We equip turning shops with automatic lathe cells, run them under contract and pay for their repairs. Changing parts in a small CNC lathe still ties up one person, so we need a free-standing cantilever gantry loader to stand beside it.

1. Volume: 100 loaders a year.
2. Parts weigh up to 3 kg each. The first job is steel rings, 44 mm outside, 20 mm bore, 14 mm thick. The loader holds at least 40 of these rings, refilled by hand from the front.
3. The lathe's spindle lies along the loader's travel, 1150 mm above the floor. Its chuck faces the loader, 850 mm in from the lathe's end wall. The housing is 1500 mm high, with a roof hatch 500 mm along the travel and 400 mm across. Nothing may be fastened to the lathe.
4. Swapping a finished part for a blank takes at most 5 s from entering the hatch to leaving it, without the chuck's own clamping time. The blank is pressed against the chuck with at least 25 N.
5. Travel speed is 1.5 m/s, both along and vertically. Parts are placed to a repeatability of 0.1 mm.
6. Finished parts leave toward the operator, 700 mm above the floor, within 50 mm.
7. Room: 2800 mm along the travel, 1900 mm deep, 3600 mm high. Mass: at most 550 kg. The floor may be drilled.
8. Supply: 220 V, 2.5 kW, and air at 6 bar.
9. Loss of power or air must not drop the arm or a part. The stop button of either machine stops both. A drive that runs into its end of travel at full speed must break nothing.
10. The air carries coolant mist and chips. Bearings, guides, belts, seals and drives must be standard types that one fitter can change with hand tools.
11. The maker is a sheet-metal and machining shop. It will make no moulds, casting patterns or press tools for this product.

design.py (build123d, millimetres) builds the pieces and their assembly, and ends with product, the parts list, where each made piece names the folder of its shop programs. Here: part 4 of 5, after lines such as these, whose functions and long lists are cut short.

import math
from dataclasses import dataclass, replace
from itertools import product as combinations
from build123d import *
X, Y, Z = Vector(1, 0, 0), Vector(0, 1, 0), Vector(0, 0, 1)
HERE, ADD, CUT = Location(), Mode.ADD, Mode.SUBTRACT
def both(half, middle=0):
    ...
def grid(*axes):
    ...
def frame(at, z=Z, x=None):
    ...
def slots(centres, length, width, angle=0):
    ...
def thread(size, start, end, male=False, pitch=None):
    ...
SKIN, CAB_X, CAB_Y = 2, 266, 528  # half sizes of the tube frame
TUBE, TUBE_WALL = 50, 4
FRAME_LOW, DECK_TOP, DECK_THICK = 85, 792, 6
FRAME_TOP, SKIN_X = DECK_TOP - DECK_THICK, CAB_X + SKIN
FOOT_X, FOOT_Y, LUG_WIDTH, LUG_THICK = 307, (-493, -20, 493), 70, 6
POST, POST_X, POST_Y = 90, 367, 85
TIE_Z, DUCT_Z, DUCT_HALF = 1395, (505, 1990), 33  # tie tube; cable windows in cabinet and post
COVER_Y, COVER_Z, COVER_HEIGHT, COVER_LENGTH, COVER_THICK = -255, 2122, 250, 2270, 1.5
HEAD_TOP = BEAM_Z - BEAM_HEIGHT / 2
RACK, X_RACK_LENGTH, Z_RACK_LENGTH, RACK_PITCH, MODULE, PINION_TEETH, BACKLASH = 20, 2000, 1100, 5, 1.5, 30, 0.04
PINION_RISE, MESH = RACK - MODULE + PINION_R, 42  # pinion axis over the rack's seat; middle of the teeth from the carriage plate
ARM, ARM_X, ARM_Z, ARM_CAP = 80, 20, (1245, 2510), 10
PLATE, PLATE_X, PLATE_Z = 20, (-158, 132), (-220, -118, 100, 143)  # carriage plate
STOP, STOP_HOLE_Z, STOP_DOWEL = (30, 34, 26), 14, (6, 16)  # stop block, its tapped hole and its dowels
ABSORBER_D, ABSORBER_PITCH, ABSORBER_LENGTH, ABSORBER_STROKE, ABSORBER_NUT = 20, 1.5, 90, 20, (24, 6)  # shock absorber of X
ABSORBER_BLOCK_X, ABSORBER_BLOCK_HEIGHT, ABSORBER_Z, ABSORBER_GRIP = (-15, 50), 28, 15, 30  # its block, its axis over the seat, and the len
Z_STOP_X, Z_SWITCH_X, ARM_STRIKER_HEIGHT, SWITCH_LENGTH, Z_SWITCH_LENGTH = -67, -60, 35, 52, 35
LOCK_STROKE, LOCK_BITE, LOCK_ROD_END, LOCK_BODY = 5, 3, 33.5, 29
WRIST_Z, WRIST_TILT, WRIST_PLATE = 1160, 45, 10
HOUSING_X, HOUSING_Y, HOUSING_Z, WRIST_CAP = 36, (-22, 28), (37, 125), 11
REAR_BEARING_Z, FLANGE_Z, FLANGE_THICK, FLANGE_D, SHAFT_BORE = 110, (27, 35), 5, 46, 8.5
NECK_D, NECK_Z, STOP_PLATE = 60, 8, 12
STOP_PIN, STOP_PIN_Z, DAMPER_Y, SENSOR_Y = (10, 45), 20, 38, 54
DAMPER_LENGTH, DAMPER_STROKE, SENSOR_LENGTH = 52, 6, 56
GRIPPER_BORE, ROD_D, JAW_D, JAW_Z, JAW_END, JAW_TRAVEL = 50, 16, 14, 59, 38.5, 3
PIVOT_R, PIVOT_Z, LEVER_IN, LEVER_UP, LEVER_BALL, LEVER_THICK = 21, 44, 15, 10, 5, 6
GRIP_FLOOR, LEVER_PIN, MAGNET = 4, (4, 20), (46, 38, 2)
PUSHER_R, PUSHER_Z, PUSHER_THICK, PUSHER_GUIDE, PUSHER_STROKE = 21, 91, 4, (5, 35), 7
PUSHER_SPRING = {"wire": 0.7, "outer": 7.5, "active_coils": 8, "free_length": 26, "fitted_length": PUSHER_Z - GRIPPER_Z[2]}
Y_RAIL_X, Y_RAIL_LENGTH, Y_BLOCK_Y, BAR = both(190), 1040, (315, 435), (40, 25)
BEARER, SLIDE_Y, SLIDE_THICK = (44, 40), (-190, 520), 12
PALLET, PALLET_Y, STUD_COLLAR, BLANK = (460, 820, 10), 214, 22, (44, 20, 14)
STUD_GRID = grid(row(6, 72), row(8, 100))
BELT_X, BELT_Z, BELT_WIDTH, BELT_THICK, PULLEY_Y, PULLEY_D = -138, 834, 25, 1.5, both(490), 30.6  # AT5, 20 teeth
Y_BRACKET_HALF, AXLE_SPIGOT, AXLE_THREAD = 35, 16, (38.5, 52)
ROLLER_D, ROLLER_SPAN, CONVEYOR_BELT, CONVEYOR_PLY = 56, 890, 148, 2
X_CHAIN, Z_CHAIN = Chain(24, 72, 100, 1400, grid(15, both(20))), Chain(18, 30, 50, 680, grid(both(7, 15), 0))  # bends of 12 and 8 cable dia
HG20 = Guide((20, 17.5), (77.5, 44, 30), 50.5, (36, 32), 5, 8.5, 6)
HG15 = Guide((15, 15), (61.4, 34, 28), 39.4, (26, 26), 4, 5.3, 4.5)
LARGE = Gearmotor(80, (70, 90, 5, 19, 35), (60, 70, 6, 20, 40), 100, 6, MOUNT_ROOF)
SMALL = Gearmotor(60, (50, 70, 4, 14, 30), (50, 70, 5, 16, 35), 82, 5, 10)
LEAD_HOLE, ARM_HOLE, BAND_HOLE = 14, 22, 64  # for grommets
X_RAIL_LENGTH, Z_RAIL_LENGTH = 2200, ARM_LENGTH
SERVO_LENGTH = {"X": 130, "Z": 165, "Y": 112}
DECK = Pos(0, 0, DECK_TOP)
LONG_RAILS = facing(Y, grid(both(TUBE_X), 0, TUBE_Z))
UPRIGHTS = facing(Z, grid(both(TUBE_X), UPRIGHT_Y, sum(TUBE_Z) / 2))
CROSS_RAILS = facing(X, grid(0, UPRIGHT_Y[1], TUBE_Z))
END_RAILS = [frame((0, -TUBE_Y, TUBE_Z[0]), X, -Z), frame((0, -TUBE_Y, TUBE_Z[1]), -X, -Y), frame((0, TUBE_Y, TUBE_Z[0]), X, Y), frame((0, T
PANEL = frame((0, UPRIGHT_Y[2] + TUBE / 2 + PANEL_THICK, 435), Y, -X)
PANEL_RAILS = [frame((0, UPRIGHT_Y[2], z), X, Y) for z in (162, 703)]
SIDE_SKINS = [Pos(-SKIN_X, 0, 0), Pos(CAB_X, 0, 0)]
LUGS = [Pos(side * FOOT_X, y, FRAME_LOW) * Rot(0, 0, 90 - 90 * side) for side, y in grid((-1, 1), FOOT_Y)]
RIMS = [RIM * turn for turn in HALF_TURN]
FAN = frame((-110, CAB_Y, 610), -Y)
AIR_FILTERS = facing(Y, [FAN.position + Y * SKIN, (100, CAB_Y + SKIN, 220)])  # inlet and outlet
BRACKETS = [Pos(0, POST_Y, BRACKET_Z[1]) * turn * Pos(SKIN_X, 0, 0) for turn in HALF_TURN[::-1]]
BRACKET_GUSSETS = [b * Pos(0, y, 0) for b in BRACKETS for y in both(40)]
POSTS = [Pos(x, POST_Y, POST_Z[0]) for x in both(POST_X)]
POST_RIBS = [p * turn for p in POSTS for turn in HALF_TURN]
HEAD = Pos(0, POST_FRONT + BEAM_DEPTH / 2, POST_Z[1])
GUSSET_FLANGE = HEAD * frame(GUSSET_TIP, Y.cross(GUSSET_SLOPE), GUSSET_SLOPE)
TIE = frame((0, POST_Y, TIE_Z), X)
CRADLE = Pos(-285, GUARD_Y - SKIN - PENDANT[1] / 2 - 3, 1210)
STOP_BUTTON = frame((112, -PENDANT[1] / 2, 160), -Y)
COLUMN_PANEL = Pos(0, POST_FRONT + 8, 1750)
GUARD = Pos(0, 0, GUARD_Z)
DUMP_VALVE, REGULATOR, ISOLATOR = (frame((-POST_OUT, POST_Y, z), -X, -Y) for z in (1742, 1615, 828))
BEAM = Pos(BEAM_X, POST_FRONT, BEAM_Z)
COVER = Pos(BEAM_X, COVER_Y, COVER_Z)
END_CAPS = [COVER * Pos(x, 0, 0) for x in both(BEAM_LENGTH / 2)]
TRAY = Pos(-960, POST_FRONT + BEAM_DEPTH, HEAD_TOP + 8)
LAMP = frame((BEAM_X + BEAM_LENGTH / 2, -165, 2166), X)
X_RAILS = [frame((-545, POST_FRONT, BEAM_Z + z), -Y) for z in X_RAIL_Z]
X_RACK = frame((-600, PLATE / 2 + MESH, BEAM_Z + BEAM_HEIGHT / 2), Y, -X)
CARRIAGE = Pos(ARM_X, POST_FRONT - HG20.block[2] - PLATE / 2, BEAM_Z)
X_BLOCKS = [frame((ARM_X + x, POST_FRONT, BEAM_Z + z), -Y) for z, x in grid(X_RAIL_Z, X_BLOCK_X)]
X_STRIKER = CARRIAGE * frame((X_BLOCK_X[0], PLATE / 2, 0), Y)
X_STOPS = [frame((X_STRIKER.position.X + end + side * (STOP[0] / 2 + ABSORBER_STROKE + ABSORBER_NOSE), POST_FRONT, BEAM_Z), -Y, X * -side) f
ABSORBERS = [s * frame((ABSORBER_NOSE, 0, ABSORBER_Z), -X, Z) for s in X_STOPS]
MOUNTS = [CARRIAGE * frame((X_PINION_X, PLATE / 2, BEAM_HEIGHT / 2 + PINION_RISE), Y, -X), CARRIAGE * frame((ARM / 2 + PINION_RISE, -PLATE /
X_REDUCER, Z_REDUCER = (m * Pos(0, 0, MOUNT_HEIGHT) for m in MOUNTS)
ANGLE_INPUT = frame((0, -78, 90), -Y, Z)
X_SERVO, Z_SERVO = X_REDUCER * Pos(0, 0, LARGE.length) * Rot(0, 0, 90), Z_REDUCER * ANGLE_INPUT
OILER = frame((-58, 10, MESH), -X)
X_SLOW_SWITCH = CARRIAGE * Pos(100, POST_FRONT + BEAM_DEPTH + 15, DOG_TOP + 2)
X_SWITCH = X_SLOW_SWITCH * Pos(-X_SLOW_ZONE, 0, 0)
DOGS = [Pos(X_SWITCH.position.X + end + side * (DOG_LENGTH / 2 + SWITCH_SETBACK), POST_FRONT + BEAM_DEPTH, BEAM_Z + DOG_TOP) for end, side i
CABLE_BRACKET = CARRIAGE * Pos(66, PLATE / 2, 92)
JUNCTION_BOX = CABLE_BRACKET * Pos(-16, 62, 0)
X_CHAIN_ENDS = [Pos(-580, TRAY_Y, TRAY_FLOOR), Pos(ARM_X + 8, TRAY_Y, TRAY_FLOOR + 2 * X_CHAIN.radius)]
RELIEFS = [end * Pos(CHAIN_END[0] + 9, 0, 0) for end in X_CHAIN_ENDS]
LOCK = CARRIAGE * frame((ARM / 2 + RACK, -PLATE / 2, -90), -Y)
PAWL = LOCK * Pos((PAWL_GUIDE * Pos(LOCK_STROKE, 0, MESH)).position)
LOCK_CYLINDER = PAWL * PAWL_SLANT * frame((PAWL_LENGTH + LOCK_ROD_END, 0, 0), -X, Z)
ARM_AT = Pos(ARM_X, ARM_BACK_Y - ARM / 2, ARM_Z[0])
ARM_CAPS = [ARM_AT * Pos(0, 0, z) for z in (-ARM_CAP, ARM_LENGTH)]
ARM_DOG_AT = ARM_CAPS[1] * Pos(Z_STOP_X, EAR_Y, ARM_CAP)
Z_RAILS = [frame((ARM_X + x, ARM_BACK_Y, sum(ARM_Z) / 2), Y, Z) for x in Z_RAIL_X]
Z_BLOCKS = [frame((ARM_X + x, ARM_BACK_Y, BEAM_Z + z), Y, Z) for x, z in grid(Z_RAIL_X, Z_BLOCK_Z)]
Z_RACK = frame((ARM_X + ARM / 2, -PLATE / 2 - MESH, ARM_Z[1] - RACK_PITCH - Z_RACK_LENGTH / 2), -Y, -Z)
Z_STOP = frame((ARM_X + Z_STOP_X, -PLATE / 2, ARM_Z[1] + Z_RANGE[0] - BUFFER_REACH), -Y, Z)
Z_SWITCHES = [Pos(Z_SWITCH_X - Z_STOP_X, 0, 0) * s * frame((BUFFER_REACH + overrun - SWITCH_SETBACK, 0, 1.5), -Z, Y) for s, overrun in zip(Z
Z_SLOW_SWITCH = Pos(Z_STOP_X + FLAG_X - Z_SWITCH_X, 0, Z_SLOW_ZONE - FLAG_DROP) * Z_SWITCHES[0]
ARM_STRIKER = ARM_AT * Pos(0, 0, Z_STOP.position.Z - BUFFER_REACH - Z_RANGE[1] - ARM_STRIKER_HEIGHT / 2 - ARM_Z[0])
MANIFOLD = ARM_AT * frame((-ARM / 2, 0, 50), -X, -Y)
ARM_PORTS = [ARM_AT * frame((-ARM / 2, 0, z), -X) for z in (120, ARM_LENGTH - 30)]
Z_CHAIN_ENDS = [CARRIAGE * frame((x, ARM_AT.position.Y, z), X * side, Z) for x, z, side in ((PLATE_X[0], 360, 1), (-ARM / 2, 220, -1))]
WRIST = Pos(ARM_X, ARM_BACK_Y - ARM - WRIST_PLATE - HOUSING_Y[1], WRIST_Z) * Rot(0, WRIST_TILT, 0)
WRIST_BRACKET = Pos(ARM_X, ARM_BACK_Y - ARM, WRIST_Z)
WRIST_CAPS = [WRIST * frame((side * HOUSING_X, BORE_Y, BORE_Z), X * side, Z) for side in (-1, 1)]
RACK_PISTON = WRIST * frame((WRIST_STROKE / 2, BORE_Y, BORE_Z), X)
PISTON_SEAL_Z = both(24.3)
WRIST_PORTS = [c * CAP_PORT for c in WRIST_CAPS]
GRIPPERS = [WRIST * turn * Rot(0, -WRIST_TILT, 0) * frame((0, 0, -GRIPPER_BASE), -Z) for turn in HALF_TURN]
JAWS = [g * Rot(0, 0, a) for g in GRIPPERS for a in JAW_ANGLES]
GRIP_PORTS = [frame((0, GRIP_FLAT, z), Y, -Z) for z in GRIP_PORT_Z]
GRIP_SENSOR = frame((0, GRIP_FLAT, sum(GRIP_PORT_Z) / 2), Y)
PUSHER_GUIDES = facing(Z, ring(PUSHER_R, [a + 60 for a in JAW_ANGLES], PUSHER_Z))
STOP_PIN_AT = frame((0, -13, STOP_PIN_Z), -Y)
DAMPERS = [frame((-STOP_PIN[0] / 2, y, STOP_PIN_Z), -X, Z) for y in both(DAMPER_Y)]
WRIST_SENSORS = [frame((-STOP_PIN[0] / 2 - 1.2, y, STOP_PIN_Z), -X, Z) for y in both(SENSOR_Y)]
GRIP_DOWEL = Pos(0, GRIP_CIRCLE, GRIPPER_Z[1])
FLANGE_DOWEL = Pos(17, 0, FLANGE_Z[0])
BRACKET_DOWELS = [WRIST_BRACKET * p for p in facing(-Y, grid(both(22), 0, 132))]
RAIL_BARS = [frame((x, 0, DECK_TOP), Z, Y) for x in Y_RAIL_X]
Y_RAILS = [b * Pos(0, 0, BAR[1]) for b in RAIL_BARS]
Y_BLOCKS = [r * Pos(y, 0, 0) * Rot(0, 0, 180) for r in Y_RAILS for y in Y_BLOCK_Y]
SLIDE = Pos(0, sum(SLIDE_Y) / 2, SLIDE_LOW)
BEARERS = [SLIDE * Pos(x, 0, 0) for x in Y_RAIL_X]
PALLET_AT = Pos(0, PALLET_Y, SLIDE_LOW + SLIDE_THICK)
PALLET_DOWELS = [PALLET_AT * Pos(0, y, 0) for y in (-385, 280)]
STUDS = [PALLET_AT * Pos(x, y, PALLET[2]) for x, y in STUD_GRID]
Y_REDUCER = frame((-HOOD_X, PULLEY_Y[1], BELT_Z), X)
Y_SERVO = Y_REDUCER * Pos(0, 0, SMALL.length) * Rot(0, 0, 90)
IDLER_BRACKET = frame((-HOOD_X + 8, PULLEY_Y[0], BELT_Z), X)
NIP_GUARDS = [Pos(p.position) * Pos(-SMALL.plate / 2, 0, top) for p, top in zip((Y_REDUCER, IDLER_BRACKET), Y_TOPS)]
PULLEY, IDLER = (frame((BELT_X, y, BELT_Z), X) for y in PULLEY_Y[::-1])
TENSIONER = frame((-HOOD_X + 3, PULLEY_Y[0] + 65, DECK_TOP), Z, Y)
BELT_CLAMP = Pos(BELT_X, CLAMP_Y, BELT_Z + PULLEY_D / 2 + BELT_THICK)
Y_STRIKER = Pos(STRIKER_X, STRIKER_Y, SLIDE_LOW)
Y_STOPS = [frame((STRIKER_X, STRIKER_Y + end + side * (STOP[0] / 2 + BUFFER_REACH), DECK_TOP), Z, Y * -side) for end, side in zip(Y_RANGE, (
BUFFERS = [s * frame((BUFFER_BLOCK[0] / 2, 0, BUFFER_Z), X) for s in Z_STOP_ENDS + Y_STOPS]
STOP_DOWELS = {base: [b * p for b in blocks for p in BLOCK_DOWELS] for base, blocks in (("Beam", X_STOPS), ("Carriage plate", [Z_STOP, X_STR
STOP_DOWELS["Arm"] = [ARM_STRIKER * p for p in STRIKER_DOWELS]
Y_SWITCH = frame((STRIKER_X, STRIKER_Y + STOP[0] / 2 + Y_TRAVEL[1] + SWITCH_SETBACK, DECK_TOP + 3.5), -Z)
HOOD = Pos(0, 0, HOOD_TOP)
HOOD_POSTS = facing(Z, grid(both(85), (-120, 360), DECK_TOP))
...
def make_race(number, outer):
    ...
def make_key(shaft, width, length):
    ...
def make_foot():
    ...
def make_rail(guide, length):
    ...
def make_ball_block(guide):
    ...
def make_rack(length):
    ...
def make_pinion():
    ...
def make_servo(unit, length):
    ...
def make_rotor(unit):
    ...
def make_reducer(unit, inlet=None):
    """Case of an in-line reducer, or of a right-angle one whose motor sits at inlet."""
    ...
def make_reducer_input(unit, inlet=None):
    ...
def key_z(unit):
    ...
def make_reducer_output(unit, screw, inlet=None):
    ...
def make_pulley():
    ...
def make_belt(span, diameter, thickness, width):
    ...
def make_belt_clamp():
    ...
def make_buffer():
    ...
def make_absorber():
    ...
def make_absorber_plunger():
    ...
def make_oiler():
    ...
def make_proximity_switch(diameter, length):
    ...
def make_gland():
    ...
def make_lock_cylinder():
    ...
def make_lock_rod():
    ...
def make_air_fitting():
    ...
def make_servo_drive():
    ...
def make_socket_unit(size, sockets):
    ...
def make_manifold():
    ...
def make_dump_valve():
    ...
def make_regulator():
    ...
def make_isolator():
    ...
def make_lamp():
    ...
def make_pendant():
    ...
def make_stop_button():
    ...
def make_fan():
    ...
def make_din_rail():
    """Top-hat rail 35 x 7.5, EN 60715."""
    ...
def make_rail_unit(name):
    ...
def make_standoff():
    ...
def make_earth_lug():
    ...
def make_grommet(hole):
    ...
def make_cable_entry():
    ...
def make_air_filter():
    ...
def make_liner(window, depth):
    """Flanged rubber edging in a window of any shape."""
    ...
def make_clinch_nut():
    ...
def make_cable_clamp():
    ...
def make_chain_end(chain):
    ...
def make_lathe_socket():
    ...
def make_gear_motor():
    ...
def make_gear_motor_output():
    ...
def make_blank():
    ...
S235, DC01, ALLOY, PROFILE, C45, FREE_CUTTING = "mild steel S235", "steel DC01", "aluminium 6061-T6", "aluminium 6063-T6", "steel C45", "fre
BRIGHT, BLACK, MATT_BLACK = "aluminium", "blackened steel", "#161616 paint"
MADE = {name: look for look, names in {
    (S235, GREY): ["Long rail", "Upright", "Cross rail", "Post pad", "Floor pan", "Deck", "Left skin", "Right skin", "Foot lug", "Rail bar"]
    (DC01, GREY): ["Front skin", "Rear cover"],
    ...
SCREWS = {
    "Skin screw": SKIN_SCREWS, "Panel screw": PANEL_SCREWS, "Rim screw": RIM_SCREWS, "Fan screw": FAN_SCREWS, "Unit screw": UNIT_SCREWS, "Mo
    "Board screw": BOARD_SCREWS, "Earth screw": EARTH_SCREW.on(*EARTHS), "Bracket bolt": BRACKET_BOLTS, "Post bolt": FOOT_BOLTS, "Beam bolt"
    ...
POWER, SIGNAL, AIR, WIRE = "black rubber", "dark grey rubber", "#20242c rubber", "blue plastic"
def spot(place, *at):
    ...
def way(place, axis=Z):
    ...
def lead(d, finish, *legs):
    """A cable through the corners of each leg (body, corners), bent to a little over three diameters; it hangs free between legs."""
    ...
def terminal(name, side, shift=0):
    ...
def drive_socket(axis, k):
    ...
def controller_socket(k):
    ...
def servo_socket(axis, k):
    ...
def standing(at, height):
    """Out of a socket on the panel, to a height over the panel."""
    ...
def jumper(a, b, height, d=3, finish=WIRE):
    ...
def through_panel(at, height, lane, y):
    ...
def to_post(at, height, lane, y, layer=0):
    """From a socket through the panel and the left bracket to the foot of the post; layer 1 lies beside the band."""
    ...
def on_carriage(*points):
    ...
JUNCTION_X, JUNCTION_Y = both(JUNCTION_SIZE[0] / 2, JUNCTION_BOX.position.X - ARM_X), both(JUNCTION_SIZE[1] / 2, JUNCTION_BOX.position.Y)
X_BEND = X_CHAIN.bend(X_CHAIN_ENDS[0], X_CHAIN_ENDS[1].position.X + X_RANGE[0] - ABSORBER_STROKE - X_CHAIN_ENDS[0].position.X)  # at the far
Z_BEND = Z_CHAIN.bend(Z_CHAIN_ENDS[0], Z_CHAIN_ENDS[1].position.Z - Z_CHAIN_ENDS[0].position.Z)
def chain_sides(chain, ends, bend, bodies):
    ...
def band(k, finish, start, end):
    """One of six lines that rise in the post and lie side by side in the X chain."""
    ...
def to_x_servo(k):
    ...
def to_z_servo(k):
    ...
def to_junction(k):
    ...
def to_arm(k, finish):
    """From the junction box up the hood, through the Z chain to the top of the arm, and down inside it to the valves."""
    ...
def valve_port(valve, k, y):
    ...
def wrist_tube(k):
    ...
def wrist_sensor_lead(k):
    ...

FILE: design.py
def gripper_line(g, k):
    """Two tubes and the sensor's lead, through the hollow shaft, where they twist by half a turn."""
    d, finish, u, v, port, height = [(3, AIR, -1.6, 1.6, GRIP_PORTS[0], 8), (3, AIR, 1.6, 1.6, GRIP_PORTS[1], 8), (1.6, SIGNAL, 0, 3.35, GRIP_SENSOR, SENSOR_SCREWS.grip)][k]
    side, end = 2 * g - 1, GRIPPERS[g] * port
    y, z, shaft = WRIST.position.Y + v * side, WRIST_Z + 138 - 2 * u, WRIST * Pos(u, v * side, 0)
    return lead(d, finish, ("arm", [*valve_port(g, k, y), (ARM_X, y, z), (ARM_X + 108 + u, y, z), spot(shaft, 0, 0, 153), spot(shaft, 0, 0, HOUSING_Z[1])]),
                ("head", [spot(shaft, 0, 0, FLANGE_Z[1]), spot(shaft, 0, 0, BLOCK_PORT_Z), spot(WRIST, u, 59 * side, BLOCK_PORT_Z), spot(end, 0, 0, 26), spot(end, 0, 0, height)]))


def beside_band(d, at, height, lane, y, z, *onward):
    foot = to_post(at, height, lane, y, 1)
    return lead(d, SIGNAL, ("frame", [*foot, (foot[-1][0], y, z), *onward]))


def through_deck(at, height, k):
    x, y, _ = spot(DECK_PORT, *DECK_LEADS[k][:2], 0)
    return [*standing(at, height), (x, PANEL.position.Y + height, 715), (x, y, 715), (x, y, BELT_Z)]


BOARD_PLUGS = [spot(BOARD, x, y, 12) for x, y in BOARD_TERMINALS]
MAINS_HANG = [(78, -562, 857), (84, -558, 700), (72, -556, 612), (84, -545, 515), (76, -545, 150), (66, -548, 80), (40, -560, 36), (-10, -585, 12), (-90, -625, 4), (-190, -648, 4), (-280, -632, 4), (-332, -590, 4)]
PENDANT_HANG = [(-295, 20, 1150), (-310, -40, 900), (-350, -140, 840), (-390, -235, 900), (-397, -254, 1100)]
CABLES = [
    lead(8, POWER, ("frame", [*through_deck(terminal("Terminal row", 1, -27), 200, 0), (12, -190, GLAND.position.Z), spot(GLAND, 0, 0, -50), spot(GLAND, 0, 0, 60), *MAINS_HANG])),
    lead(8, AIR, ("frame", [spot(REGULATOR, -21, 11, 27), spot(REGULATOR, -85, 11, 27), spot(DUMP_VALVE, -85, 20, 20), spot(DUMP_VALVE, -DUMP_SIZE[0] / 2, 20, 20)])),
    band(0, AIR, lambda y: [DUMP_VALVE.position, (-POST_X - 6, POST_Y, DUMP_VALVE.position.Z), (-POST_X - 6, y, DUMP_VALVE.position.Z + 100)], to_junction(0)),
    band(1, SIGNAL, lambda y: to_post(controller_socket(6), 190, -20, y), to_junction(1)),
    band(2, SIGNAL, lambda y: to_post(drive_socket("Z", 1), 228, -5, y), to_z_servo(1)),
    band(3, POWER, lambda y: to_post(drive_socket("Z", 0), 216, 8, y), to_z_servo(0)),
    band(4, SIGNAL, lambda y: to_post(drive_socket("X", 1), 228, 56, y), to_x_servo(1)),
    band(5, POWER, lambda y: to_post(drive_socket("X", 0), 216, 68, y), to_x_servo(0)),
    *[lead(8 - 2 * k, finish, ("frame", [*through_deck(drive_socket("Y", k), 228 - 12 * k, k + 1), servo_socket("Y", k) - Y * 45, servo_socket("Y", k)])) for k, finish in enumerate((POWER, SIGNAL))],
    beside_band(8, terminal("Terminal row", 1, -9), 130, 20, POST_Y, ISOLATOR.position.Z, ISOLATOR.position),
    beside_band(4, terminal("Terminal row", -1, -9), 140, 26, POST_Y - 18, DUCT_Z[1] - 16, spot(POST_PORT, 0, -16, 30), spot(EARTHS[1], 0, 40, 12), spot(EARTHS[1], 0, 18, 3.5)) | {"finish": "green plastic"},
    beside_band(6, terminal("Safety relay", 1), 150, 32, POST_Y + 10, PENDANT_PORT.position.Z - 90, spot(PENDANT_PORT, 0, 0, -37), spot(PENDANT_PORT, 0, 0, 27), *PENDANT_HANG, spot(CRADLE, -112, 0, SKIN)),
    beside_band(4, controller_socket(5), 176, 37, POST_Y + 8, DUMP_VALVE.position.Z - 4, DUMP_VALVE.position + (0, 7, -4)),
    lead(4, SIGNAL, ("frame", [*standing(controller_socket(5), Y_SWITCH.position.Y - PANEL.position.Y), spot(Y_SWITCH, 0, 0, 95), spot(Y_SWITCH, 0, 0, SWITCH_LENGTH)])),
    beside_band(4, BOARD_PLUGS[2] - X * 10, 60, 42, POST_Y - 9, DUMP_VALVE.position.Z - 4, DUMP_VALVE.position + (0, -7, -4)),
    beside_band(4, BOARD_PLUGS[2] - X * 15, 66, 48, POST_Y + 20, DUCT_Z[1] - 10, (-200, POST_Y + 20, DUCT_Z[1] - 10), (0, 134, DUCT_Z[1] - 10), (100, 134, HEAD_TOP - 6),
                (LAMP.position.X + 3, 134, HEAD_TOP - 6), LAMP.position + (3, 30, 0)),
    lead(4, SIGNAL, ("frame", [*through_panel(controller_socket(4), 110, -40, HOME_PORT.position.Y), HOME_PORT.position - Z * 90, HOME_PORT.position + Z * 30, spot(HOME_SWITCH, 0, 0, 95), spot(HOME_SWITCH, 0, 0, 66)])),
    lead(6, POWER, ("frame", [*through_panel(BOARD_PLUGS[3], 146, -55, SKIN_PORT.position.Y), spot(SKIN_PORT, 0, 0, -80), spot(SKIN_PORT, 0, 0, 270), spot(GEAR_MOTOR, 280, 4, 37), spot(GEAR_MOTOR, 190, 4, 37)])),
    *[lead(4 - k, finish, ("carriage", [*on_carriage((JUNCTION_X[1], 80 - 10 * k, z), (129, 80 - 10 * k, z), (129, y, z), (129, y, -50)),
                                        *[spot(LOCK_CYLINDER, out, 5 * k - 2.5, 14) for out in (-y - PLATE / 2 - MESH, LOCK_BODY / 2)]]))
      for k, (finish, y, z) in enumerate(((AIR, -84, 110), (SIGNAL, -79, 104)))],
    *[lead(3, SIGNAL, ("carriage", [spot(switch, 0, 0, SWITCH_LENGTH), spot(switch, 0, 0, 66), spot(switch, aside, 0, 66), spot(switch, aside, JUNCTION_Y[1] - switch.position.Y, 66)]))
      for switch, aside in ((X_SWITCH, -24), (X_SLOW_SWITCH, -28))],
    lead(3, SIGNAL, ("carriage", [*[spot(Z_SLOW_SWITCH, 0, 0, Z_SWITCH_LENGTH + out) for out in (0, 10.5)], *on_carriage((-25, 34, 79), (-25, 28, 115), (65, 28, 115), (65, JUNCTION_Y[0], 115))])),
    lead(3, SIGNAL, ("carriage", [*[spot(Z_SWITCHES[0], 0, 0, Z_SWITCH_LENGTH + out) for out in (0, 10.5)], *on_carriage((-5, 34, 70), (-5, 28, 104), (45, 28, 104), (45, JUNCTION_Y[0], 104))])),
    lead(3, SIGNAL, ("carriage", [*[spot(Z_SWITCHES[1], 0, 0, Z_SWITCH_LENGTH + out) for out in (0, 10.5)],
                                  *on_carriage((-165, 34, -97), (-165, 8, -97), (-165, 8, 75), (-165, 34, 75), (-15, 34, 75), (-15, 28, 111), (55, 28, 111), (55, JUNCTION_Y[0], 111))])),
    *chain_sides(X_CHAIN, X_CHAIN_ENDS, X_BEND, ("frame", "carriage")), *chain_sides(Z_CHAIN, Z_CHAIN_ENDS, Z_BEND, ("carriage", "arm")),
    to_arm(0, AIR), to_arm(1, SIGNAL), wrist_tube(0), wrist_tube(1), wrist_sensor_lead(0), wrist_sensor_lead(1), *[gripper_line(g, k) for g, k in grid((0, 1), (0, 1, 2))],
    jumper(terminal("Terminal row", 1, 27), terminal("Circuit breaker", 1), 90, 4),
    jumper(terminal("Circuit breaker", -1), spot(FILTER, 0, 32, 48), 90, 4),
    jumper(spot(FILTER, 0, -32, 48), terminal("Contactor", -1), 100, 4),
    jumper(terminal("Contactor", -1, 18), terminal("Power supply", -1), 124),
    jumper(terminal("Safety relay", -1), terminal("Contactor", -1, 9), 119),
    jumper(terminal("Terminal row", -1), spot(EARTHS[0], 0, 14, 6), 64, 4, "green plastic"),
    jumper(terminal("Contactor", 1), drive_socket("Y", 3), 192, 4),
    *[jumper(drive_socket(a, k), drive_socket(b, k), 190, 4) for a, b in ("YZ", "ZX") for k in (2, 3, 4)],
    jumper(terminal("Safety relay", 1, 18), drive_socket("Y", 4), 240, 4),
    jumper(terminal("Safety relay", -1, 18), BOARD_PLUGS[4], 124),
    jumper(controller_socket(7), drive_socket("Y", 2), 184),
    jumper(spot(RESISTOR, 0, 44, 28), drive_socket("Z", 3), 200, 4),
    jumper(terminal("Power supply", 1, -13), terminal("Safety relay", 1, 9), 124),
    jumper(terminal("Power supply", 1), controller_socket(0), 140),
    jumper(terminal("Power supply", 1, 13), BOARD_PLUGS[0], 132),
    jumper(BOARD_PLUGS[2] + X * 5, drive_socket("Z", 0), 208),
    jumper(terminal("Terminal row", 1, 9), controller_socket(6), 100, 5),
    jumper(terminal("Safety relay", 1, -9), controller_socket(1), 132, 4),
    *[lead(d, SIGNAL, ("frame", [*standing(at, LATHE_SOCKET.position.Y + y - PANEL.position.Y), spot(LATHE_SOCKET, y, 0, -70), spot(LATHE_SOCKET, y, 0, -14)]))
      for d, at, y in ((6, controller_socket(3), 3), (5, terminal("Safety relay", 1, -18), -4))],
    jumper(controller_socket(2), BOARD_PLUGS[1], 160, 5),
    jumper(terminal("Contactor", 1, -18), terminal("Terminal row", 1, 18), 104),
    jumper(terminal("Terminal row", -1, 18), BOARD_PLUGS[3] + X * 5, 138),
    jumper(BOARD_PLUGS[2], terminal("Terminal row", -1, 27), 110, 5),
    *[jumper(terminal("Power supply", 1, 4.5 * side), spot(FAN, 3 * side, -59, 25), 255, 2, finish) for side, finish in ((1, "red plastic"), (-1, "black plastic"))],
]


# ================================================================ Assembly
COUNT = {}


def placed(name, piece, *places):
    COUNT[name] = len(places)
    return [place * piece for place in places]


def screwed(name):
    joint = SCREWS[name]
    return placed(name, make_screw(joint.head, joint.size, joint.length), *joint.at(joint.sunk))


def each(*names):
    """Copy names: a piece's name stands for all its copies."""
    return [copy for name in names for copy in ([f"{name}-{k + 1}" for k in range(COUNT[name])] if name in COUNT else [name])]


def some(name, *numbers):
    return [f"{name}-{k}" for k in numbers]


def share(name, k, of=2):
    """The k-th of several equal shares of a piece's copies."""
    return each(name)[COUNT[name] // of * (k - 1):COUNT[name] // of * k]


def put(side, travel, *names, **more):
    return {"put": each(*names), "from": [round(v, 5) for v in side], "travel": travel, **more}


def tighten(name, k=1, of=1, reach=5):
    """One step for each side from which these screws are driven."""
    joint, sides = SCREWS[name], {}
    for copy, seat in zip(each(name), joint.seats):
        if copy in share(name, k, of):
            sides.setdefault(tuple(round(v, 5) for v in way(seat)), []).append(copy)
    return [put(side, joint.length + joint.sunk + reach, *copies) for side, copies in sides.items()]


def group(name, first, steps, side, travel):
    return [{"group": name, "steps": [{"put": each(*first)}, *steps]}, put(side, travel, "@" + name)]


def bought(text, finish=None, grams=None, threads=None, material=None):
    return {key: value for key, value in dict(bought=text, finish=finish, grams=grams, threads=threads, material=material).items() if value}


def joint(name, kind, on, moves, place, axis=Z, span=None, **more):
    return {"name": name, "type": kind, "on": on, "moves": moves, "at": list(place.position), "axis": list(way(place, axis)), **({"range": list(span)} if span else {}), **more}


def pairs(how, firsts, seconds):
    return [[a, b, how] for a in each(*firsts) for b in each(*seconds)]


if __name__ == "__main__":
    wrist_bearings = WRIST * Pos(0, 0, HOUSING_Z[0]), WRIST * Pos(0, 0, REAR_BEARING_Z)
    idler_bearings = [IDLER * Pos(0, 0, z) for z in IDLER_BEARING_Z]
    grip_seals = [[g * Pos(0, 0, z) for g in GRIPPERS] for z in GRIP_SEAL_Z]
    levers = [j * Pos(PIVOT_R, 0, PIVOT_Z) for j in JAWS]
    large_block = make_ball_block(HG20)
    on_rail = lambda name: placed(name, make_rail_unit(name), DIN_RAIL * Pos(RAIL_UNITS[name][0], 0, 0))
    on_stop_plate = lambda half: [WRIST * frame((-HOUSING_X - STOP_PLATE, y, STOP_PIN_Z), -X, Z) for y in both(half)]
    pusher_guides = [g * p for g in GRIPPERS for p in PUSHER_GUIDES]
    spring_seats = [p * Pos(0, 0, -PUSHER_SPRING["fitted_length"]) for p in pusher_guides]
    shelf = CABLE_BRACKET.position.Z - X_SWITCH.position.Z
    switch_nuts = [*[s * Pos(0, 0, z) for z in (shelf, shelf - SKIN - 6) for s in (X_SWITCH, X_SLOW_SWITCH)],
                   *[s * Pos(0, 0, PLATE / 2 - s.position.Y) for s in (*Z_SWITCHES, Z_SLOW_SWITCH)], Y_SWITCH * Pos(0, 0, Y_SWITCH.position.Z - FRAME_TOP)]
    assembly = Compound(children=[
        *placed("Long rail", make_long_rail(), *LONG_RAILS),  # Long rail
        *placed("Upright", make_upright(), *UPRIGHTS),  # Upright
        *placed("Cross rail", make_cross_rail(), *END_RAILS, *CROSS_RAILS, *PANEL_RAILS),  # Cross rail
        *placed("Post pad", make_post_pad(), *BRACKETS),  # Post pad
        *placed("Floor pan", make_floor_pan(), Pos(0, 0, FRAME_LOW + TUBE)),  # Floor pan
        *placed("Deck", make_deck(), DECK),  # Deck
        *placed("Left skin", make_left_skin(), SIDE_SKINS[0]),  # Left skin
        *placed("Right skin", make_right_skin(), SIDE_SKINS[1]),  # Right skin
        *placed("Front skin", make_front_skin(), HERE),  # Front skin
        *placed("Rear cover", make_rear_cover(), HERE),  # Rear cover
        *placed("Foot lug", make_foot_lug(), *LUGS),  # Foot lug
        *placed("Levelling foot", make_foot(), *[p * Pos(0, 0, -FRAME_LOW) for p in LUGS]),  # Levelling foot
        *placed("Foot nut", make_nut(20, 30, 10), *[p * Pos(0, 0, z) for z in (-10, LUG_THICK) for p in LUGS]),  # Foot nut
        *placed("Rim side", make_rim_side(), *RIMS),  # Rim side
        *placed("Rim end", make_rim_end(), *RIMS),  # Rim end
        *placed("Fan", make_fan(), FAN),  # Fan
        *placed("Air filter", make_air_filter(), *AIR_FILTERS),  # Air filter
        *placed("Electrical panel", make_electrical_panel(), PANEL),  # Electrical panel
        *placed("Servo drive", make_servo_drive(), *DRIVES),  # Servo drive
        *placed("Controller", make_socket_unit(CONTROLLER_SIZE, CONTROLLER_SOCKETS), CONTROLLER),  # Controller
        *placed("Mains filter", make_socket_unit(FILTER_SIZE, grid(0, both(32))), FILTER),  # Mains filter
        *placed("Braking resistor", make_socket_unit(RESISTOR_SIZE, [(0, 44)]), RESISTOR),  # Braking resistor
        *placed("Mounting rail", make_din_rail(), DIN_RAIL),  # Mounting rail
        *on_rail("Terminal row"),  # Terminal row
        *on_rail("Circuit breaker"),  # Circuit breaker
        *on_rail("Contactor"),  # Contactor
        *on_rail("Safety relay"),  # Safety relay
        *on_rail("Power supply"),  # Power supply
        *placed("Output board", make_output_board(), BOARD),  # Output board
        *placed("Standoff", make_standoff(), *BOARD_SCREWS.at(BOARD_SIZE[2])),  # Standoff
        *placed("Earth lug", make_earth_lug(), *EARTHS),  # Earth lug
        *placed("Grommet", make_grommet(LEAD_HOLE), HOME_PORT, SKIN_PORT, PENDANT_PORT),  # Grommet
        *placed("Large grommet", make_grommet(BAND_HOLE), POST_PORT),  # Large grommet
        *placed("Cable entry", make_cable_entry(), DECK_PORT),  # Cable entry
        *placed("Duct grommet", make_liner(duct(0), 27), *DUCTS),  # Duct grommet
        *placed("Panel grommet", make_liner(slots([PANEL_PORT], *PANEL_SLOT), 6), PANEL),  # Panel grommet
        *placed("Cable clamp", make_cable_clamp(), *RELIEFS),  # Cable clamp
        *placed("X chain end", make_chain_end(X_CHAIN), *X_CHAIN_ENDS),  # X chain end
        *placed("Z chain end", make_chain_end(Z_CHAIN), *Z_CHAIN_ENDS),  # Z chain end
        *placed("Z anchor nut", make_nut(4, 7, 3.2), *Z_CHAIN.screws().on(Z_CHAIN_ENDS[0]).seats),  # Z anchor nut
        *placed("Clinch nut", make_clinch_nut(), *[p for places in CLINCHED.values() for p in places]),  # Clinch nut
        *placed("Lathe socket", make_lathe_socket(), LATHE_SOCKET),  # Lathe socket
        *placed("Socket nut", make_nut(16, 24, 8), LATHE_SOCKET * Pos(0, 0, -SKIN - 8)),  # Socket nut
        *placed("Limit switch nut", make_nut(12, 18, 6), *switch_nuts),  # Limit switch nut
        *placed("Arm grommet", make_grommet(ARM_HOLE), *ARM_PORTS),  # Arm grommet
        *placed("Bracket plate", make_bracket_plate(), *BRACKETS),  # Bracket plate
        *placed("Bracket shelf", make_bracket_shelf(), *BRACKETS),  # Bracket shelf
        *placed("Bracket gusset", make_bracket_gusset(), *BRACKET_GUSSETS),  # Bracket gusset
        *placed("Post foot", make_post_foot(), *BRACKETS),  # Post foot
        *placed("Post rib", make_post_rib(), *POST_RIBS),  # Post rib
        *placed("Left post", make_left_post(), POSTS[0]),  # Left post
        *placed("Right post", make_right_post(), POSTS[1]),  # Right post
        *placed("Tie tube", make_tie_tube(), TIE),  # Tie tube
        *placed("Head plate", make_head_plate(), HEAD),  # Head plate
        *placed("Large gusset", make_large_gusset(), HEAD),  # Large gusset
        *placed("Gusset flange", make_gusset_flange(), GUSSET_FLANGE),  # Gusset flange
        *placed("Small gusset", make_small_gusset(), HEAD),  # Small gusset
        *placed("Column panel", make_column_panel(), COLUMN_PANEL),  # Column panel
        *placed("Guard", make_guard(), GUARD),  # Guard
        *placed("Guard return", make_guard_return(), GUARD),  # Guard return
        *placed("Guard spacer", make_guard_spacer(), *GUARD_BOLTS.at(GUARD_BOLTS.grip)),  # Guard spacer
        *placed("Pendant cradle", make_pendant_cradle(), CRADLE),  # Pendant cradle
        *placed("Pendant", make_pendant(), CRADLE * Pos(0, 0, SKIN)),  # Pendant
        *placed("Stop button", make_stop_button(), CRADLE * Pos(0, 0, SKIN) * STOP_BUTTON),  # Stop button
        *placed("Dump valve", make_dump_valve(), DUMP_VALVE),  # Dump valve
        *placed("Regulator", make_regulator(), REGULATOR),  # Regulator
        *placed("Isolator", make_isolator(), ISOLATOR),  # Isolator
        *placed("Beam", make_beam(), BEAM),  # Beam
        *placed("Left end cap", make_left_end_cap(), END_CAPS[0]),  # Left end cap
        *placed("Right end cap", make_right_end_cap(), END_CAPS[1]),  # Right end cap
        *placed("Beam cover", make_beam_cover(), COVER),  # Beam cover
        *placed("Cable tray", make_cable_tray(), TRAY),  # Cable tray
        *placed("Signal lamp", make_lamp(), LAMP),  # Signal lamp
        *placed("X rail", make_rail(HG20, X_RAIL_LENGTH), *X_RAILS),  # X rail
        *placed("X block", large_block, *X_BLOCKS),  # X block
        *placed("X rack", make_rack(X_RACK_LENGTH), X_RACK),  # X rack
        *placed("Stop block", make_stop_block(), X_STRIKER, TENSIONER),  # Stop block
        *placed("Absorber block", make_absorber_block(), *X_STOPS),  # Absorber block
        *placed("Shock absorber", make_absorber(), *ABSORBERS),  # Shock absorber
        *placed("Absorber plunger", make_absorber_plunger(), *[p * Pos(0, 0, -ABSORBER_STROKE) for p in ABSORBERS]),  # Absorber plunger
        *placed("Absorber nut", make_nut(ABSORBER_D, *ABSORBER_NUT), *[s * frame((ABSORBER_BLOCK_X[1], 0, ABSORBER_Z), X) for s in X_STOPS]),  # Absorber nut
        *placed("Buffer block", make_buffer_block(), Z_STOP, *Y_STOPS),  # Buffer block
        *placed("Buffer", make_buffer(), *BUFFERS),  # Buffer
        *placed("Stop dowel", make_dowel(*STOP_DOWEL), *[p * Pos(0, 0, -STOP_DOWEL[0]) for places in STOP_DOWELS.values() for p in places]),  # Stop dowel
        *placed("Switch dog", make_switch_dog(), *DOGS),  # Switch dog
        *placed("Carriage plate", make_carriage_plate(), CARRIAGE),  # Carriage plate
        *placed("Carriage hood", make_carriage_hood(), CARRIAGE),  # Carriage hood
        *placed("Drive mount", make_drive_mount(), *MOUNTS),  # Drive mount
        *placed("Pinion cover", make_pinion_cover(), *MOUNTS),  # Pinion cover

        *placed("Oiler", make_oiler(), *[m * OILER for m in MOUNTS]),  # Oiler
        *placed("Pinion", make_pinion(), X_REDUCER, Z_REDUCER),  # Pinion
        *placed("Pinion key", make_key(LARGE.output[3], LARGE.key, 25), *[r * Pos(0, 0, key_z(LARGE)) for r in (X_REDUCER, Z_REDUCER)]),  # Pinion key
        *placed("Pinion washer", make_pinion_washer(), *SCREWS["Pinion screw"].at(3)),  # Pinion washer
        *placed("X reducer", make_reducer(LARGE), X_REDUCER),  # X reducer
        *placed("X reducer input", make_reducer_input(LARGE), X_SERVO),  # X reducer input
        *placed("X reducer output", make_reducer_output(LARGE, PINION_SCREW), X_REDUCER),  # X reducer output
        *placed("X servo", make_servo(LARGE, SERVO_LENGTH["X"]), X_SERVO),  # X servo
        *placed("X rotor", make_rotor(LARGE), X_SERVO),  # X rotor
        *placed("Z reducer", make_reducer(LARGE, ANGLE_INPUT), Z_REDUCER),  # Z reducer
        *placed("Z reducer input", make_reducer_input(LARGE, ANGLE_INPUT), Z_SERVO),  # Z reducer input
        *placed("Z reducer output", make_reducer_output(LARGE, PINION_SCREW, ANGLE_INPUT), Z_REDUCER),  # Z reducer output
        *placed("Z servo", make_servo(LARGE, SERVO_LENGTH["Z"]), Z_SERVO),  # Z servo
        *placed("Z rotor", make_rotor(LARGE), Z_SERVO),  # Z rotor
        *placed("Limit switch", make_proximity_switch(12, SWITCH_LENGTH), X_SWITCH, Y_SWITCH),  # Limit switch
        *placed("Z limit switch", make_proximity_switch(12, Z_SWITCH_LENGTH), *Z_SWITCHES),  # Z limit switch
        *placed("X slow-down switch", make_proximity_switch(12, SWITCH_LENGTH), X_SLOW_SWITCH),  # X slow-down switch
        *placed("Z slow-down switch", make_proximity_switch(12, Z_SWITCH_LENGTH), Z_SLOW_SWITCH),  # Z slow-down switch
        *placed("Cable bracket", make_cable_bracket(), CABLE_BRACKET),  # Cable bracket
        *placed("Junction box", make_socket_unit(JUNCTION_SIZE, []), JUNCTION_BOX),  # Junction box
        *placed("Lock housing", make_lock_housing(), LOCK),  # Lock housing
        *placed("Lock cover", make_lock_cover(), LOCK),  # Lock cover
        *placed("Lock pawl", make_lock_pawl(), PAWL),  # Lock pawl
        *placed("Lock cylinder", make_lock_cylinder(), LOCK_CYLINDER),  # Lock cylinder
        *placed("Lock rod", make_lock_rod(), LOCK_CYLINDER),  # Lock rod
        *placed("Arm", make_arm(), ARM_AT),  # Arm
        *placed("Arm cap", make_arm_cap(), *ARM_CAPS),  # Arm cap
        *placed("Arm dog", make_arm_dog(), ARM_DOG_AT),  # Arm dog
        *placed("Arm striker", make_arm_striker(), ARM_STRIKER),  # Arm striker
        *placed("Z rail", make_rail(HG15, Z_RAIL_LENGTH), *Z_RAILS),  # Z rail
        *placed("Z block", make_ball_block(HG15), *Z_BLOCKS),  # Z block
        *placed("Z rack", make_rack(Z_RACK_LENGTH), Z_RACK),  # Z rack
        *placed("Valve manifold", make_manifold(), MANIFOLD),  # Valve manifold
        *placed("Wrist bracket", make_wrist_bracket(), WRIST_BRACKET),  # Wrist bracket
        *placed("Bracket dowel", make_dowel(6, 20), *[p * Pos(0, 0, -10) for p in BRACKET_DOWELS]),  # Bracket dowel
        *placed("Wrist housing", make_wrist_housing(), WRIST),  # Wrist housing
        *placed("Wrist cap", make_wrist_cap(), *WRIST_CAPS),  # Wrist cap
        *placed("Stop plate", make_stop_plate(), WRIST),  # Stop plate
        *placed("Stop pin", make_dowel(*STOP_PIN), WRIST * STOP_PIN_AT),  # Stop pin
        *placed("Damper", make_damper(), *[WRIST * p for p in DAMPERS]),  # Damper
        *placed("Damper rod", make_damper_rod(), *[WRIST * p * Pos(0, 0, -out) for p, out in zip(DAMPERS, (0, DAMPER_STROKE))]),  # Damper rod
        *placed("Damper nut", make_nut(10, 16, 5), *on_stop_plate(DAMPER_Y)),  # Damper nut
        *placed("Wrist sensor", make_proximity_switch(8, SENSOR_LENGTH), *[WRIST * p for p in WRIST_SENSORS]),  # Wrist sensor
        *placed("Wrist sensor nut", make_nut(8, 13, 4), *on_stop_plate(SENSOR_Y)),  # Wrist sensor nut
        *placed("Rack piston", make_rack_piston(), RACK_PISTON),  # Rack piston
        *placed("Rack piston seal", make_o_ring(28), *[RACK_PISTON * Pos(0, 0, z) for z in PISTON_SEAL_Z]),  # Rack piston seal
        *placed("Wrist shaft", make_wrist_shaft(), WRIST),  # Wrist shaft
        *placed("Front bearing inner", make_race(6804, False), wrist_bearings[0]),  # Front bearing inner
        *placed("Front bearing outer", make_race(6804, True), wrist_bearings[0]),  # Front bearing outer
        *placed("Rear bearing inner", make_race(6801, False), wrist_bearings[1]),  # Rear bearing inner
        *placed("Rear bearing outer", make_race(6801, True), wrist_bearings[1]),  # Rear bearing outer
        *placed("Shaft shim", bush(14.8, 12.1, 1, 0.1), WRIST * Pos(0, 0, SHAFT_THREAD[0] - 1)),  # Shaft shim
        *placed("Shaft nut", make_nut(12, 18, 6), WRIST * Pos(0, 0, SHAFT_THREAD[0])),  # Shaft nut
        *placed("Wrist fitting", make_air_fitting(), *WRIST_PORTS),  # Wrist fitting
        *placed("Gripper block", make_gripper_block(), WRIST),  # Gripper block
        *placed("Flange dowel", make_dowel(5, 12), WRIST * FLANGE_DOWEL * Pos(0, 0, -6)),  # Flange dowel
        *placed("Gripper cylinder", make_gripper_cylinder(), *GRIPPERS),  # Gripper cylinder
        *placed("Gripper fitting", make_air_fitting(), *[g * p for g in GRIPPERS for p in GRIP_PORTS]),  # Gripper fitting
        *placed("Gripper piston", make_gripper_piston(), *GRIPPERS),  # Gripper piston
        *placed("Piston seal", make_o_ring(46), *grip_seals[0]),  # Piston seal
        *placed("Support seal", make_o_ring(46), *grip_seals[1]),  # Support seal
        *placed("Rod seal", make_o_ring(15.5), *grip_seals[2]),  # Rod seal
        *placed("Rod collar", make_rod_collar(), *GRIPPERS),  # Rod collar
        *placed("Gripper support", make_gripper_support(), *GRIPPERS),  # Gripper support
        *placed("Gripper head", make_gripper_head(), *GRIPPERS),  # Gripper head
        *placed("Gripper dowel", make_dowel(3, 10), *[g * GRIP_DOWEL * Pos(0, 0, -5) for g in GRIPPERS]),  # Gripper dowel
        *placed("Elbow lever", make_elbow_lever(), *levers),  # Elbow lever
        *placed("Lever pin", make_dowel(*LEVER_PIN), *[p * frame((0, -LEVER_PIN[1] / 2, 0), Y) for p in levers]),  # Lever pin
        *placed("Jaw", make_jaw(), *[j * Pos(0, 0, JAW_Z) for j in JAWS]),  # Jaw
        *placed("Finger", make_finger(), *JAWS),  # Finger
        *placed("Piston magnet", bush(*MAGNET, 0.1), *[g * Pos(0, 0, PISTON_Z[2]) for g in GRIPPERS]),  # Piston magnet
        *placed("Grip sensor", make_grip_sensor(), *[g * GRIP_SENSOR for g in GRIPPERS]),  # Grip sensor
        *placed("Pusher", make_pusher(), *GRIPPERS),  # Pusher
        *placed("Pusher screw", make_pusher_screw(), *pusher_guides),  # Pusher screw
        *placed("Pusher spring", make_pusher_spring(), *spring_seats),  # Pusher spring
        *placed("Rail bar", make_rail_bar(), *RAIL_BARS),  # Rail bar
        *placed("Y rail", make_rail(HG20, Y_RAIL_LENGTH), *Y_RAILS),  # Y rail
        *placed("Y block", large_block, *Y_BLOCKS),  # Y block
        *placed("Bearer", make_bearer(), *BEARERS),  # Bearer
        *placed("Slide plate", make_slide_plate(), SLIDE),  # Slide plate
        *placed("Pallet", make_pallet(), PALLET_AT),  # Pallet
        *placed("Pallet dowel", make_dowel(8, 20), *[p * Pos(0, 0, -SLIDE_THICK) for p in PALLET_DOWELS]),  # Pallet dowel
        *placed("Pallet stud", make_pallet_stud(), *STUDS),  # Pallet stud
        *placed("Blank", make_blank(), *[s * Pos(0, 0, STUD_COLLAR) for s in STUDS]),  # Blank
        *placed("Motor bracket", make_motor_bracket(), Y_REDUCER),  # Motor bracket
        *placed("Y reducer", make_reducer(SMALL), Y_REDUCER),  # Y reducer
        *placed("Y reducer input", make_reducer_input(SMALL), Y_SERVO),  # Y reducer input
        *placed("Y reducer output", make_reducer_output(SMALL, PULLEY_SCREW), Y_REDUCER),  # Y reducer output
        *placed("Y servo", make_servo(SMALL, SERVO_LENGTH["Y"]), Y_SERVO),  # Y servo
        *placed("Y rotor", make_rotor(SMALL), Y_SERVO),  # Y rotor
        *placed("Pulley", make_pulley(), PULLEY),  # Pulley
        *placed("Pulley key", make_key(SMALL.output[3], SMALL.key, 25), Y_REDUCER * Pos(0, 0, key_z(SMALL))),  # Pulley key
        *placed("Pulley washer", make_pulley_washer(), *SCREWS["Pulley screw"].at(3)),  # Pulley washer
        *placed("Idler bracket", make_idler_bracket(), IDLER_BRACKET),  # Idler bracket
        *placed("Idler", make_idler(), IDLER),  # Idler
        *placed("Idler axle", make_idler_axle(), IDLER),  # Idler axle
        *placed("Idler bearing inner", make_race(6901, False), *idler_bearings),  # Idler bearing inner
        *placed("Idler bearing outer", make_race(6901, True), *idler_bearings),  # Idler bearing outer
        *placed("Idler washer", bush(15, 6.4, 1.6, 0.1), *IDLER_SCREW.at(1.6)),  # Idler washer
        *placed("Axle washer", bush(24, 13, 2.5, 0.1), IDLER_BRACKET),  # Axle washer
        *placed("Axle nut", make_nut(12, 18, 10.8), IDLER * Pos(0, 0, AXLE_THREAD[0])),  # Axle nut
        *placed("Toothed belt", make_belt(2 * PULLEY_Y[1], PULLEY_D, BELT_THICK, BELT_WIDTH), Pos(BELT_X, 0, BELT_Z)),  # Toothed belt
        *placed("Pulley guard", make_pulley_guard(), NIP_GUARDS[0]),  # Pulley guard
        *placed("Idler guard", make_idler_guard(), NIP_GUARDS[1]),  # Idler guard
        *placed("Belt post", make_belt_post(), BELT_CLAMP),  # Belt post
        *placed("Belt clamp", make_belt_clamp(), BELT_CLAMP),  # Belt clamp
        *placed("Striker", make_striker(), Y_STRIKER),  # Striker
        *placed("Centre cover", make_centre_cover(), HOOD),  # Centre cover
        *placed("Cover post", make_cover_post(), *HOOD_POSTS),  # Cover post
        *placed("Gland", make_gland(), GLAND),  # Gland
        *placed("Gland nut", make_nut(16, 24, 8), GLAND * Pos(0, 0, -COVER_THICK - 8)),  # Gland nut
        *placed("Switch bracket", make_switch_bracket(), HOME_BRACKET),  # Switch bracket
        *placed("Home switch", make_proximity_switch(16, 66), HOME_SWITCH),  # Home switch
        *placed("Switch nut", make_nut(16, 24, 8), *[HOME_SWITCH * Pos(0, 0, z) for z in (17.5, 27.5)]),  # Switch nut
        *placed("Side rail", make_side_rail(), *SIDE_RAILS),  # Side rail
        *placed("Conveyor bed", make_conveyor_bed(), BED),  # Conveyor bed
        *placed("Bearing plate", make_bearing_plate(), *END_PLATES),  # Bearing plate
        *placed("Jack block", make_jack_block(), *END_PLATES[2:]),  # Jack block
        *placed("Roller bearing inner", make_race(6001, False), *END_PLATES),  # Roller bearing inner
        *placed("Roller bearing outer", make_race(6001, True), *END_PLATES),  # Roller bearing outer
        *placed("Drive roller", make_drive_roller(), ROLLERS[0]),  # Drive roller
        *placed("Tail roller", make_tail_roller(), ROLLERS[1]),  # Tail roller
        *placed("Roller key", make_key(12, 4, 20), ROLLERS[0] * Pos(0, 0, ROLLER_KEY_Z)),  # Roller key
        *placed("Conveyor belt", make_belt(ROLLER_SPAN, ROLLER_D, CONVEYOR_PLY, CONVEYOR_BELT), BED),  # Conveyor belt
        *placed("Motor plate", make_motor_plate(), MOTOR_PLATE),  # Motor plate
        *placed("Gear motor", make_gear_motor(), GEAR_MOTOR),  # Gear motor
        *placed("Gear motor output", make_gear_motor_output(), GEAR_MOTOR),  # Gear motor output
        *placed("Saddle", make_saddle(), SADDLE),  # Saddle
        *placed("Leg", make_leg(), *LEGS),  # Leg
        *placed("Sole", make_sole(), SOLE),  # Sole
        *placed("Conveyor stay", make_conveyor_stay(), STAY),  # Conveyor stay
        *screwed("Skin screw"),  # Skin screw
        *screwed("Panel screw"),  # Panel screw
        *screwed("Rim screw"),  # Rim screw
        *screwed("Fan screw"),  # Fan screw
        *screwed("Unit screw"),  # Unit screw
        *screwed("Mounting rail screw"),  # Mounting rail screw
        *screwed("Board screw"),  # Board screw
        *screwed("Earth screw"),  # Earth screw
        *screwed("Bracket bolt"),  # Bracket bolt
        *screwed("Post bolt"),  # Post bolt
        *screwed("Beam bolt"),  # Beam bolt
        *screwed("Column panel screw"),  # Column panel screw
        *screwed("Guard bolt"),  # Guard bolt
        *screwed("Return screw"),  # Return screw
        *screwed("Guard screw"),  # Guard screw
        *screwed("Cradle screw"),  # Cradle screw
        *screwed("Post unit screw"),  # Post unit screw
        *screwed("Cover screw"),  # Cover screw
        *screwed("End cap screw"),  # End cap screw
        *screwed("Tray screw"),  # Tray screw
        *screwed("Lamp screw"),  # Lamp screw
        *screwed("X rail screw"),  # X rail screw
        *screwed("Y rail screw"),  # Y rail screw
        *screwed("Z rail screw"),  # Z rail screw
        *screwed("X block screw"),  # X block screw
        *screwed("Y block screw"),  # Y block screw
        *screwed("Z block screw"),  # Z block screw
        *screwed("X rack screw"),  # X rack screw
        *screwed("Z rack screw"),  # Z rack screw
        *screwed("Absorber block screw"),  # Absorber block screw
        *screwed("Z buffer screw"),  # Z buffer screw
        *screwed("Y buffer screw"),  # Y buffer screw
        *screwed("Stop block screw"),  # Stop block screw
        *screwed("Deck stop screw"),  # Deck stop screw
        *screwed("Hub screw"),  # Hub screw
        *screwed("Mount screw"),  # Mount screw
        *screwed("Reducer screw"),  # Reducer screw
        *screwed("Servo screw"),  # Servo screw
        *screwed("Pinion screw"),  # Pinion screw
        *screwed("Y reducer screw"),  # Y reducer screw
        *screwed("Y servo screw"),  # Y servo screw
        *screwed("Pulley screw"),  # Pulley screw
        *screwed("Cable bracket screw"),  # Cable bracket screw
        *screwed("Junction screw"),  # Junction screw
        *screwed("Lock screw"),  # Lock screw
        *screwed("Cylinder screw"),  # Cylinder screw
        *screwed("Arm cap screw"),  # Arm cap screw
        *screwed("Manifold screw"),  # Manifold screw
        *screwed("Wrist bracket screw"),  # Wrist bracket screw
        *screwed("Housing screw"),  # Housing screw
        *screwed("Wrist cap screw"),  # Wrist cap screw
        *screwed("Flange screw"),  # Flange screw
        *screwed("Gripper screw"),  # Gripper screw
        *screwed("Collar screw"),  # Collar screw
        *screwed("Finger screw"),  # Finger screw
        *screwed("Bearer screw"),  # Bearer screw
        *screwed("Pallet screw"),  # Pallet screw
        *screwed("Striker screw"),  # Striker screw
        *screwed("Clamp screw"),  # Clamp screw
        *screwed("Y bracket screw"),  # Y bracket screw
        *screwed("Tension screw"),  # Tension screw
        *screwed("Idler screw"),  # Idler screw
        *screwed("Centre cover screw"),  # Centre cover screw
        *screwed("Switch bracket screw"),  # Switch bracket screw
        *screwed("Bearing plate screw"),  # Bearing plate screw
        *screwed("Motor plate screw"),  # Motor plate screw
        *screwed("Gear motor screw"),  # Gear motor screw
        *screwed("Bed screw"),  # Bed screw
        *screwed("Saddle screw"),  # Saddle screw
        *screwed("Leg screw"),  # Leg screw
        *screwed("Stay screw"),  # Stay screw
        *screwed("Pinion cover screw"),  # Pinion cover screw
        *screwed("Nip guard screw"),  # Nip guard screw
        *screwed("Cable clamp screw"),  # Cable clamp screw
        *screwed("Stop plate screw"),  # Stop plate screw
        *screwed("Sensor screw"),  # Sensor screw
        *screwed("Dog screw"),  # Dog screw
        *screwed("Hood screw"),  # Hood screw
        *screwed("Arm striker screw"),  # Arm striker screw
        *screwed("Filter screw"),  # Filter screw
        *screwed("Jack block screw"),  # Jack block screw
        *screwed("Tracking screw"),  # Tracking screw
        *screwed("X chain screw"),  # X chain screw
        *screwed("Z chain screw"),  # Z chain screw
        *screwed("Z anchor screw"),  # Z anchor screw
        *screwed("Arm dog screw"),  # Arm dog screw
    ])

    MOULDED, PANEL_GREY = "black plastic", "light grey plastic"
    pieces = {name: {"folder": name.lower().replace(" ", "_"), "material": material, "finish": finish} for name, (material, finish) in MADE.items()}
    pieces["Pallet stud"]["threads"] = [thread(6, Z * STUD_THREAD[0], Z * STUD_THREAD[1], True)]
    pieces["Idler axle"]["threads"] = [thread(12, Z * AXLE_THREAD[0], Z * AXLE_THREAD[1], True), *IDLER_SCREW.threads(IDLER)]
    pieces["Pallet"]["threads"] = [thread(6, (x, y, PALLET[2]), (x, y, 0)) for x, y in STUD_GRID]
    # The shaft nut, the studs and every screw on a moving body, rail, rack or drive go in with medium thread locker
    pieces |= {name: bought(f"{s.head} M{s.size}x{s.length}") for name, s in SCREWS.items()}
    for axis, guide, length, servo, reducer, unit, inlet, end_screw, grams in (
            ("X", HG20, X_RAIL_LENGTH, "750 W 2.39 Nm 3000 rpm", "planetary reducer PLE80 5:1", LARGE, None, PINION_SCREW, (2100, 600, 1300, 300, 600)),
            ("Z", HG15, Z_RAIL_LENGTH, "750 W 2.39 Nm 3000 rpm, 24 V brake", "right-angle planetary reducer WPLE80 5:1", LARGE, ANGLE_INPUT, PINION_SCREW, (2800, 600, 3000, 300, 900)),
            ("Y", HG20, Y_RAIL_LENGTH, "400 W 1.27 Nm 3000 rpm", "planetary reducer AB060 5:1, 1500 N radial", SMALL, None, PULLEY_SCREW, (1000, 300, 800, 200, 300))):
        slide = f"linear guide HGR{guide.rail[0]} x {length} with two HGH{guide.rail[0]}CA ball blocks"
        motor = f"AC servo motor 220 V {servo}, absolute encoder"
        pieces |= {
            f"{axis} rail": bought(slide, "steel", round(length * (2.21 if guide is HG20 else 1.45))),
            f"{axis} block": bought(slide, "steel", 300 if guide is HG20 else 180, guide.block_screws().threads()),
            f"{axis} servo": bought(motor, "black paint", grams[0], material=ALLOY), f"{axis} rotor": bought(motor, "steel", grams[1]),
            f"{axis} reducer": bought(reducer, BRIGHT, grams[2], unit.output_screws().threads() + unit.motor_screws().on(inlet or Pos(0, 0, unit.length)).threads()),
            f"{axis} reducer input": bought(reducer, "steel", grams[3], HUB_SCREW.threads()), f"{axis} reducer output": bought(reducer, "steel", grams[4], end_screw.threads())}
    for name, number in (("Front", 6804), ("Rear", 6801), ("Idler", 6901), ("Roller", 6001)):
        pieces |= {f"{name} bearing {race}": bought(f"BEARING {number}") for race in ("inner", "outer")}
    CYLINDER_NAME = "free-mount air cylinder 16 x 5, spring extended, with reed switch"
    GEAR_MOTOR_NAME = "worm gear motor 220 V 25 W 45 rpm, hollow shaft 12"
    DAMPER_NAME = "shock absorber M10x1, stroke 6, 3 J, spring return, with a hardened stop nose"
    ABSORBER_NAME = "hydraulic shock absorber M20x1.5, stroke 20, 100 J, spring return, with a hardened stop nose"
    PENDANT_NAME = "teach pendant 24 V 6 W with two-channel emergency stop button"
    pieces |= {
        "Levelling foot": bought("bolt-down levelling foot M20, pad 100", "chrome", 650, [thread(20, Z * 38, Z * (FRAME_LOW + 19), True)]),
        "Foot nut": bought("ISO4035 M20"), "Shaft nut": bought("ISO4035 M12x1"), "Gland nut": bought("ISO4035 M16x1.5"), "Switch nut": bought("ISO4035 M16x1.5"),
        "Gland": bought("GLAND M16", MOULDED), "Idler washer": bought("washer 6.4 x 15 x 1.6", "steel", 2), "Shaft shim": bought("shim ring 12 x 15 x 1", "steel", 0.5),
        "Damper": bought(DAMPER_NAME, BLACK, 20, [thread(10, Z * 0.5, Z * DAMPER_LENGTH, True, 1)]), "Damper rod": bought(DAMPER_NAME, "steel", 2), "Damper nut": bought("ISO4035 M10x1"),
        "Wrist sensor": bought("inductive proximity sensor M8 24 V", "steel", 15, [thread(8, Z * 0, Z * (SENSOR_LENGTH - 8), True, 1)]), "Wrist sensor nut": bought("ISO4035 M8x1"),
        "Stop pin": bought("hardened dowel pin 10 x 45, ISO 8734", BLACK, 28), "Stop dowel": bought("ISO2338 6x16"),
        "Grip sensor": bought("magnetic piston position sensor 24 V, two switching points", MOULDED, 4), "Piston magnet": bought("ring magnet 46 x 38 x 2", "steel", 8),
        "Pusher screw": bought("shoulder screw 5 x 35 with a thread M4 x 4", BLACK, 7, [thread(4, Z * 0, Z * PUSHER_THICK, True)]),
        "Bracket dowel": bought("ISO2338 6x20"), "Flange dowel": bought("ISO2338 5x12"), "Gripper dowel": bought("ISO2338 3x10"), "Lever pin": bought("ISO2338 4x20"), "Pallet dowel": bought("ISO2338 8x20"),
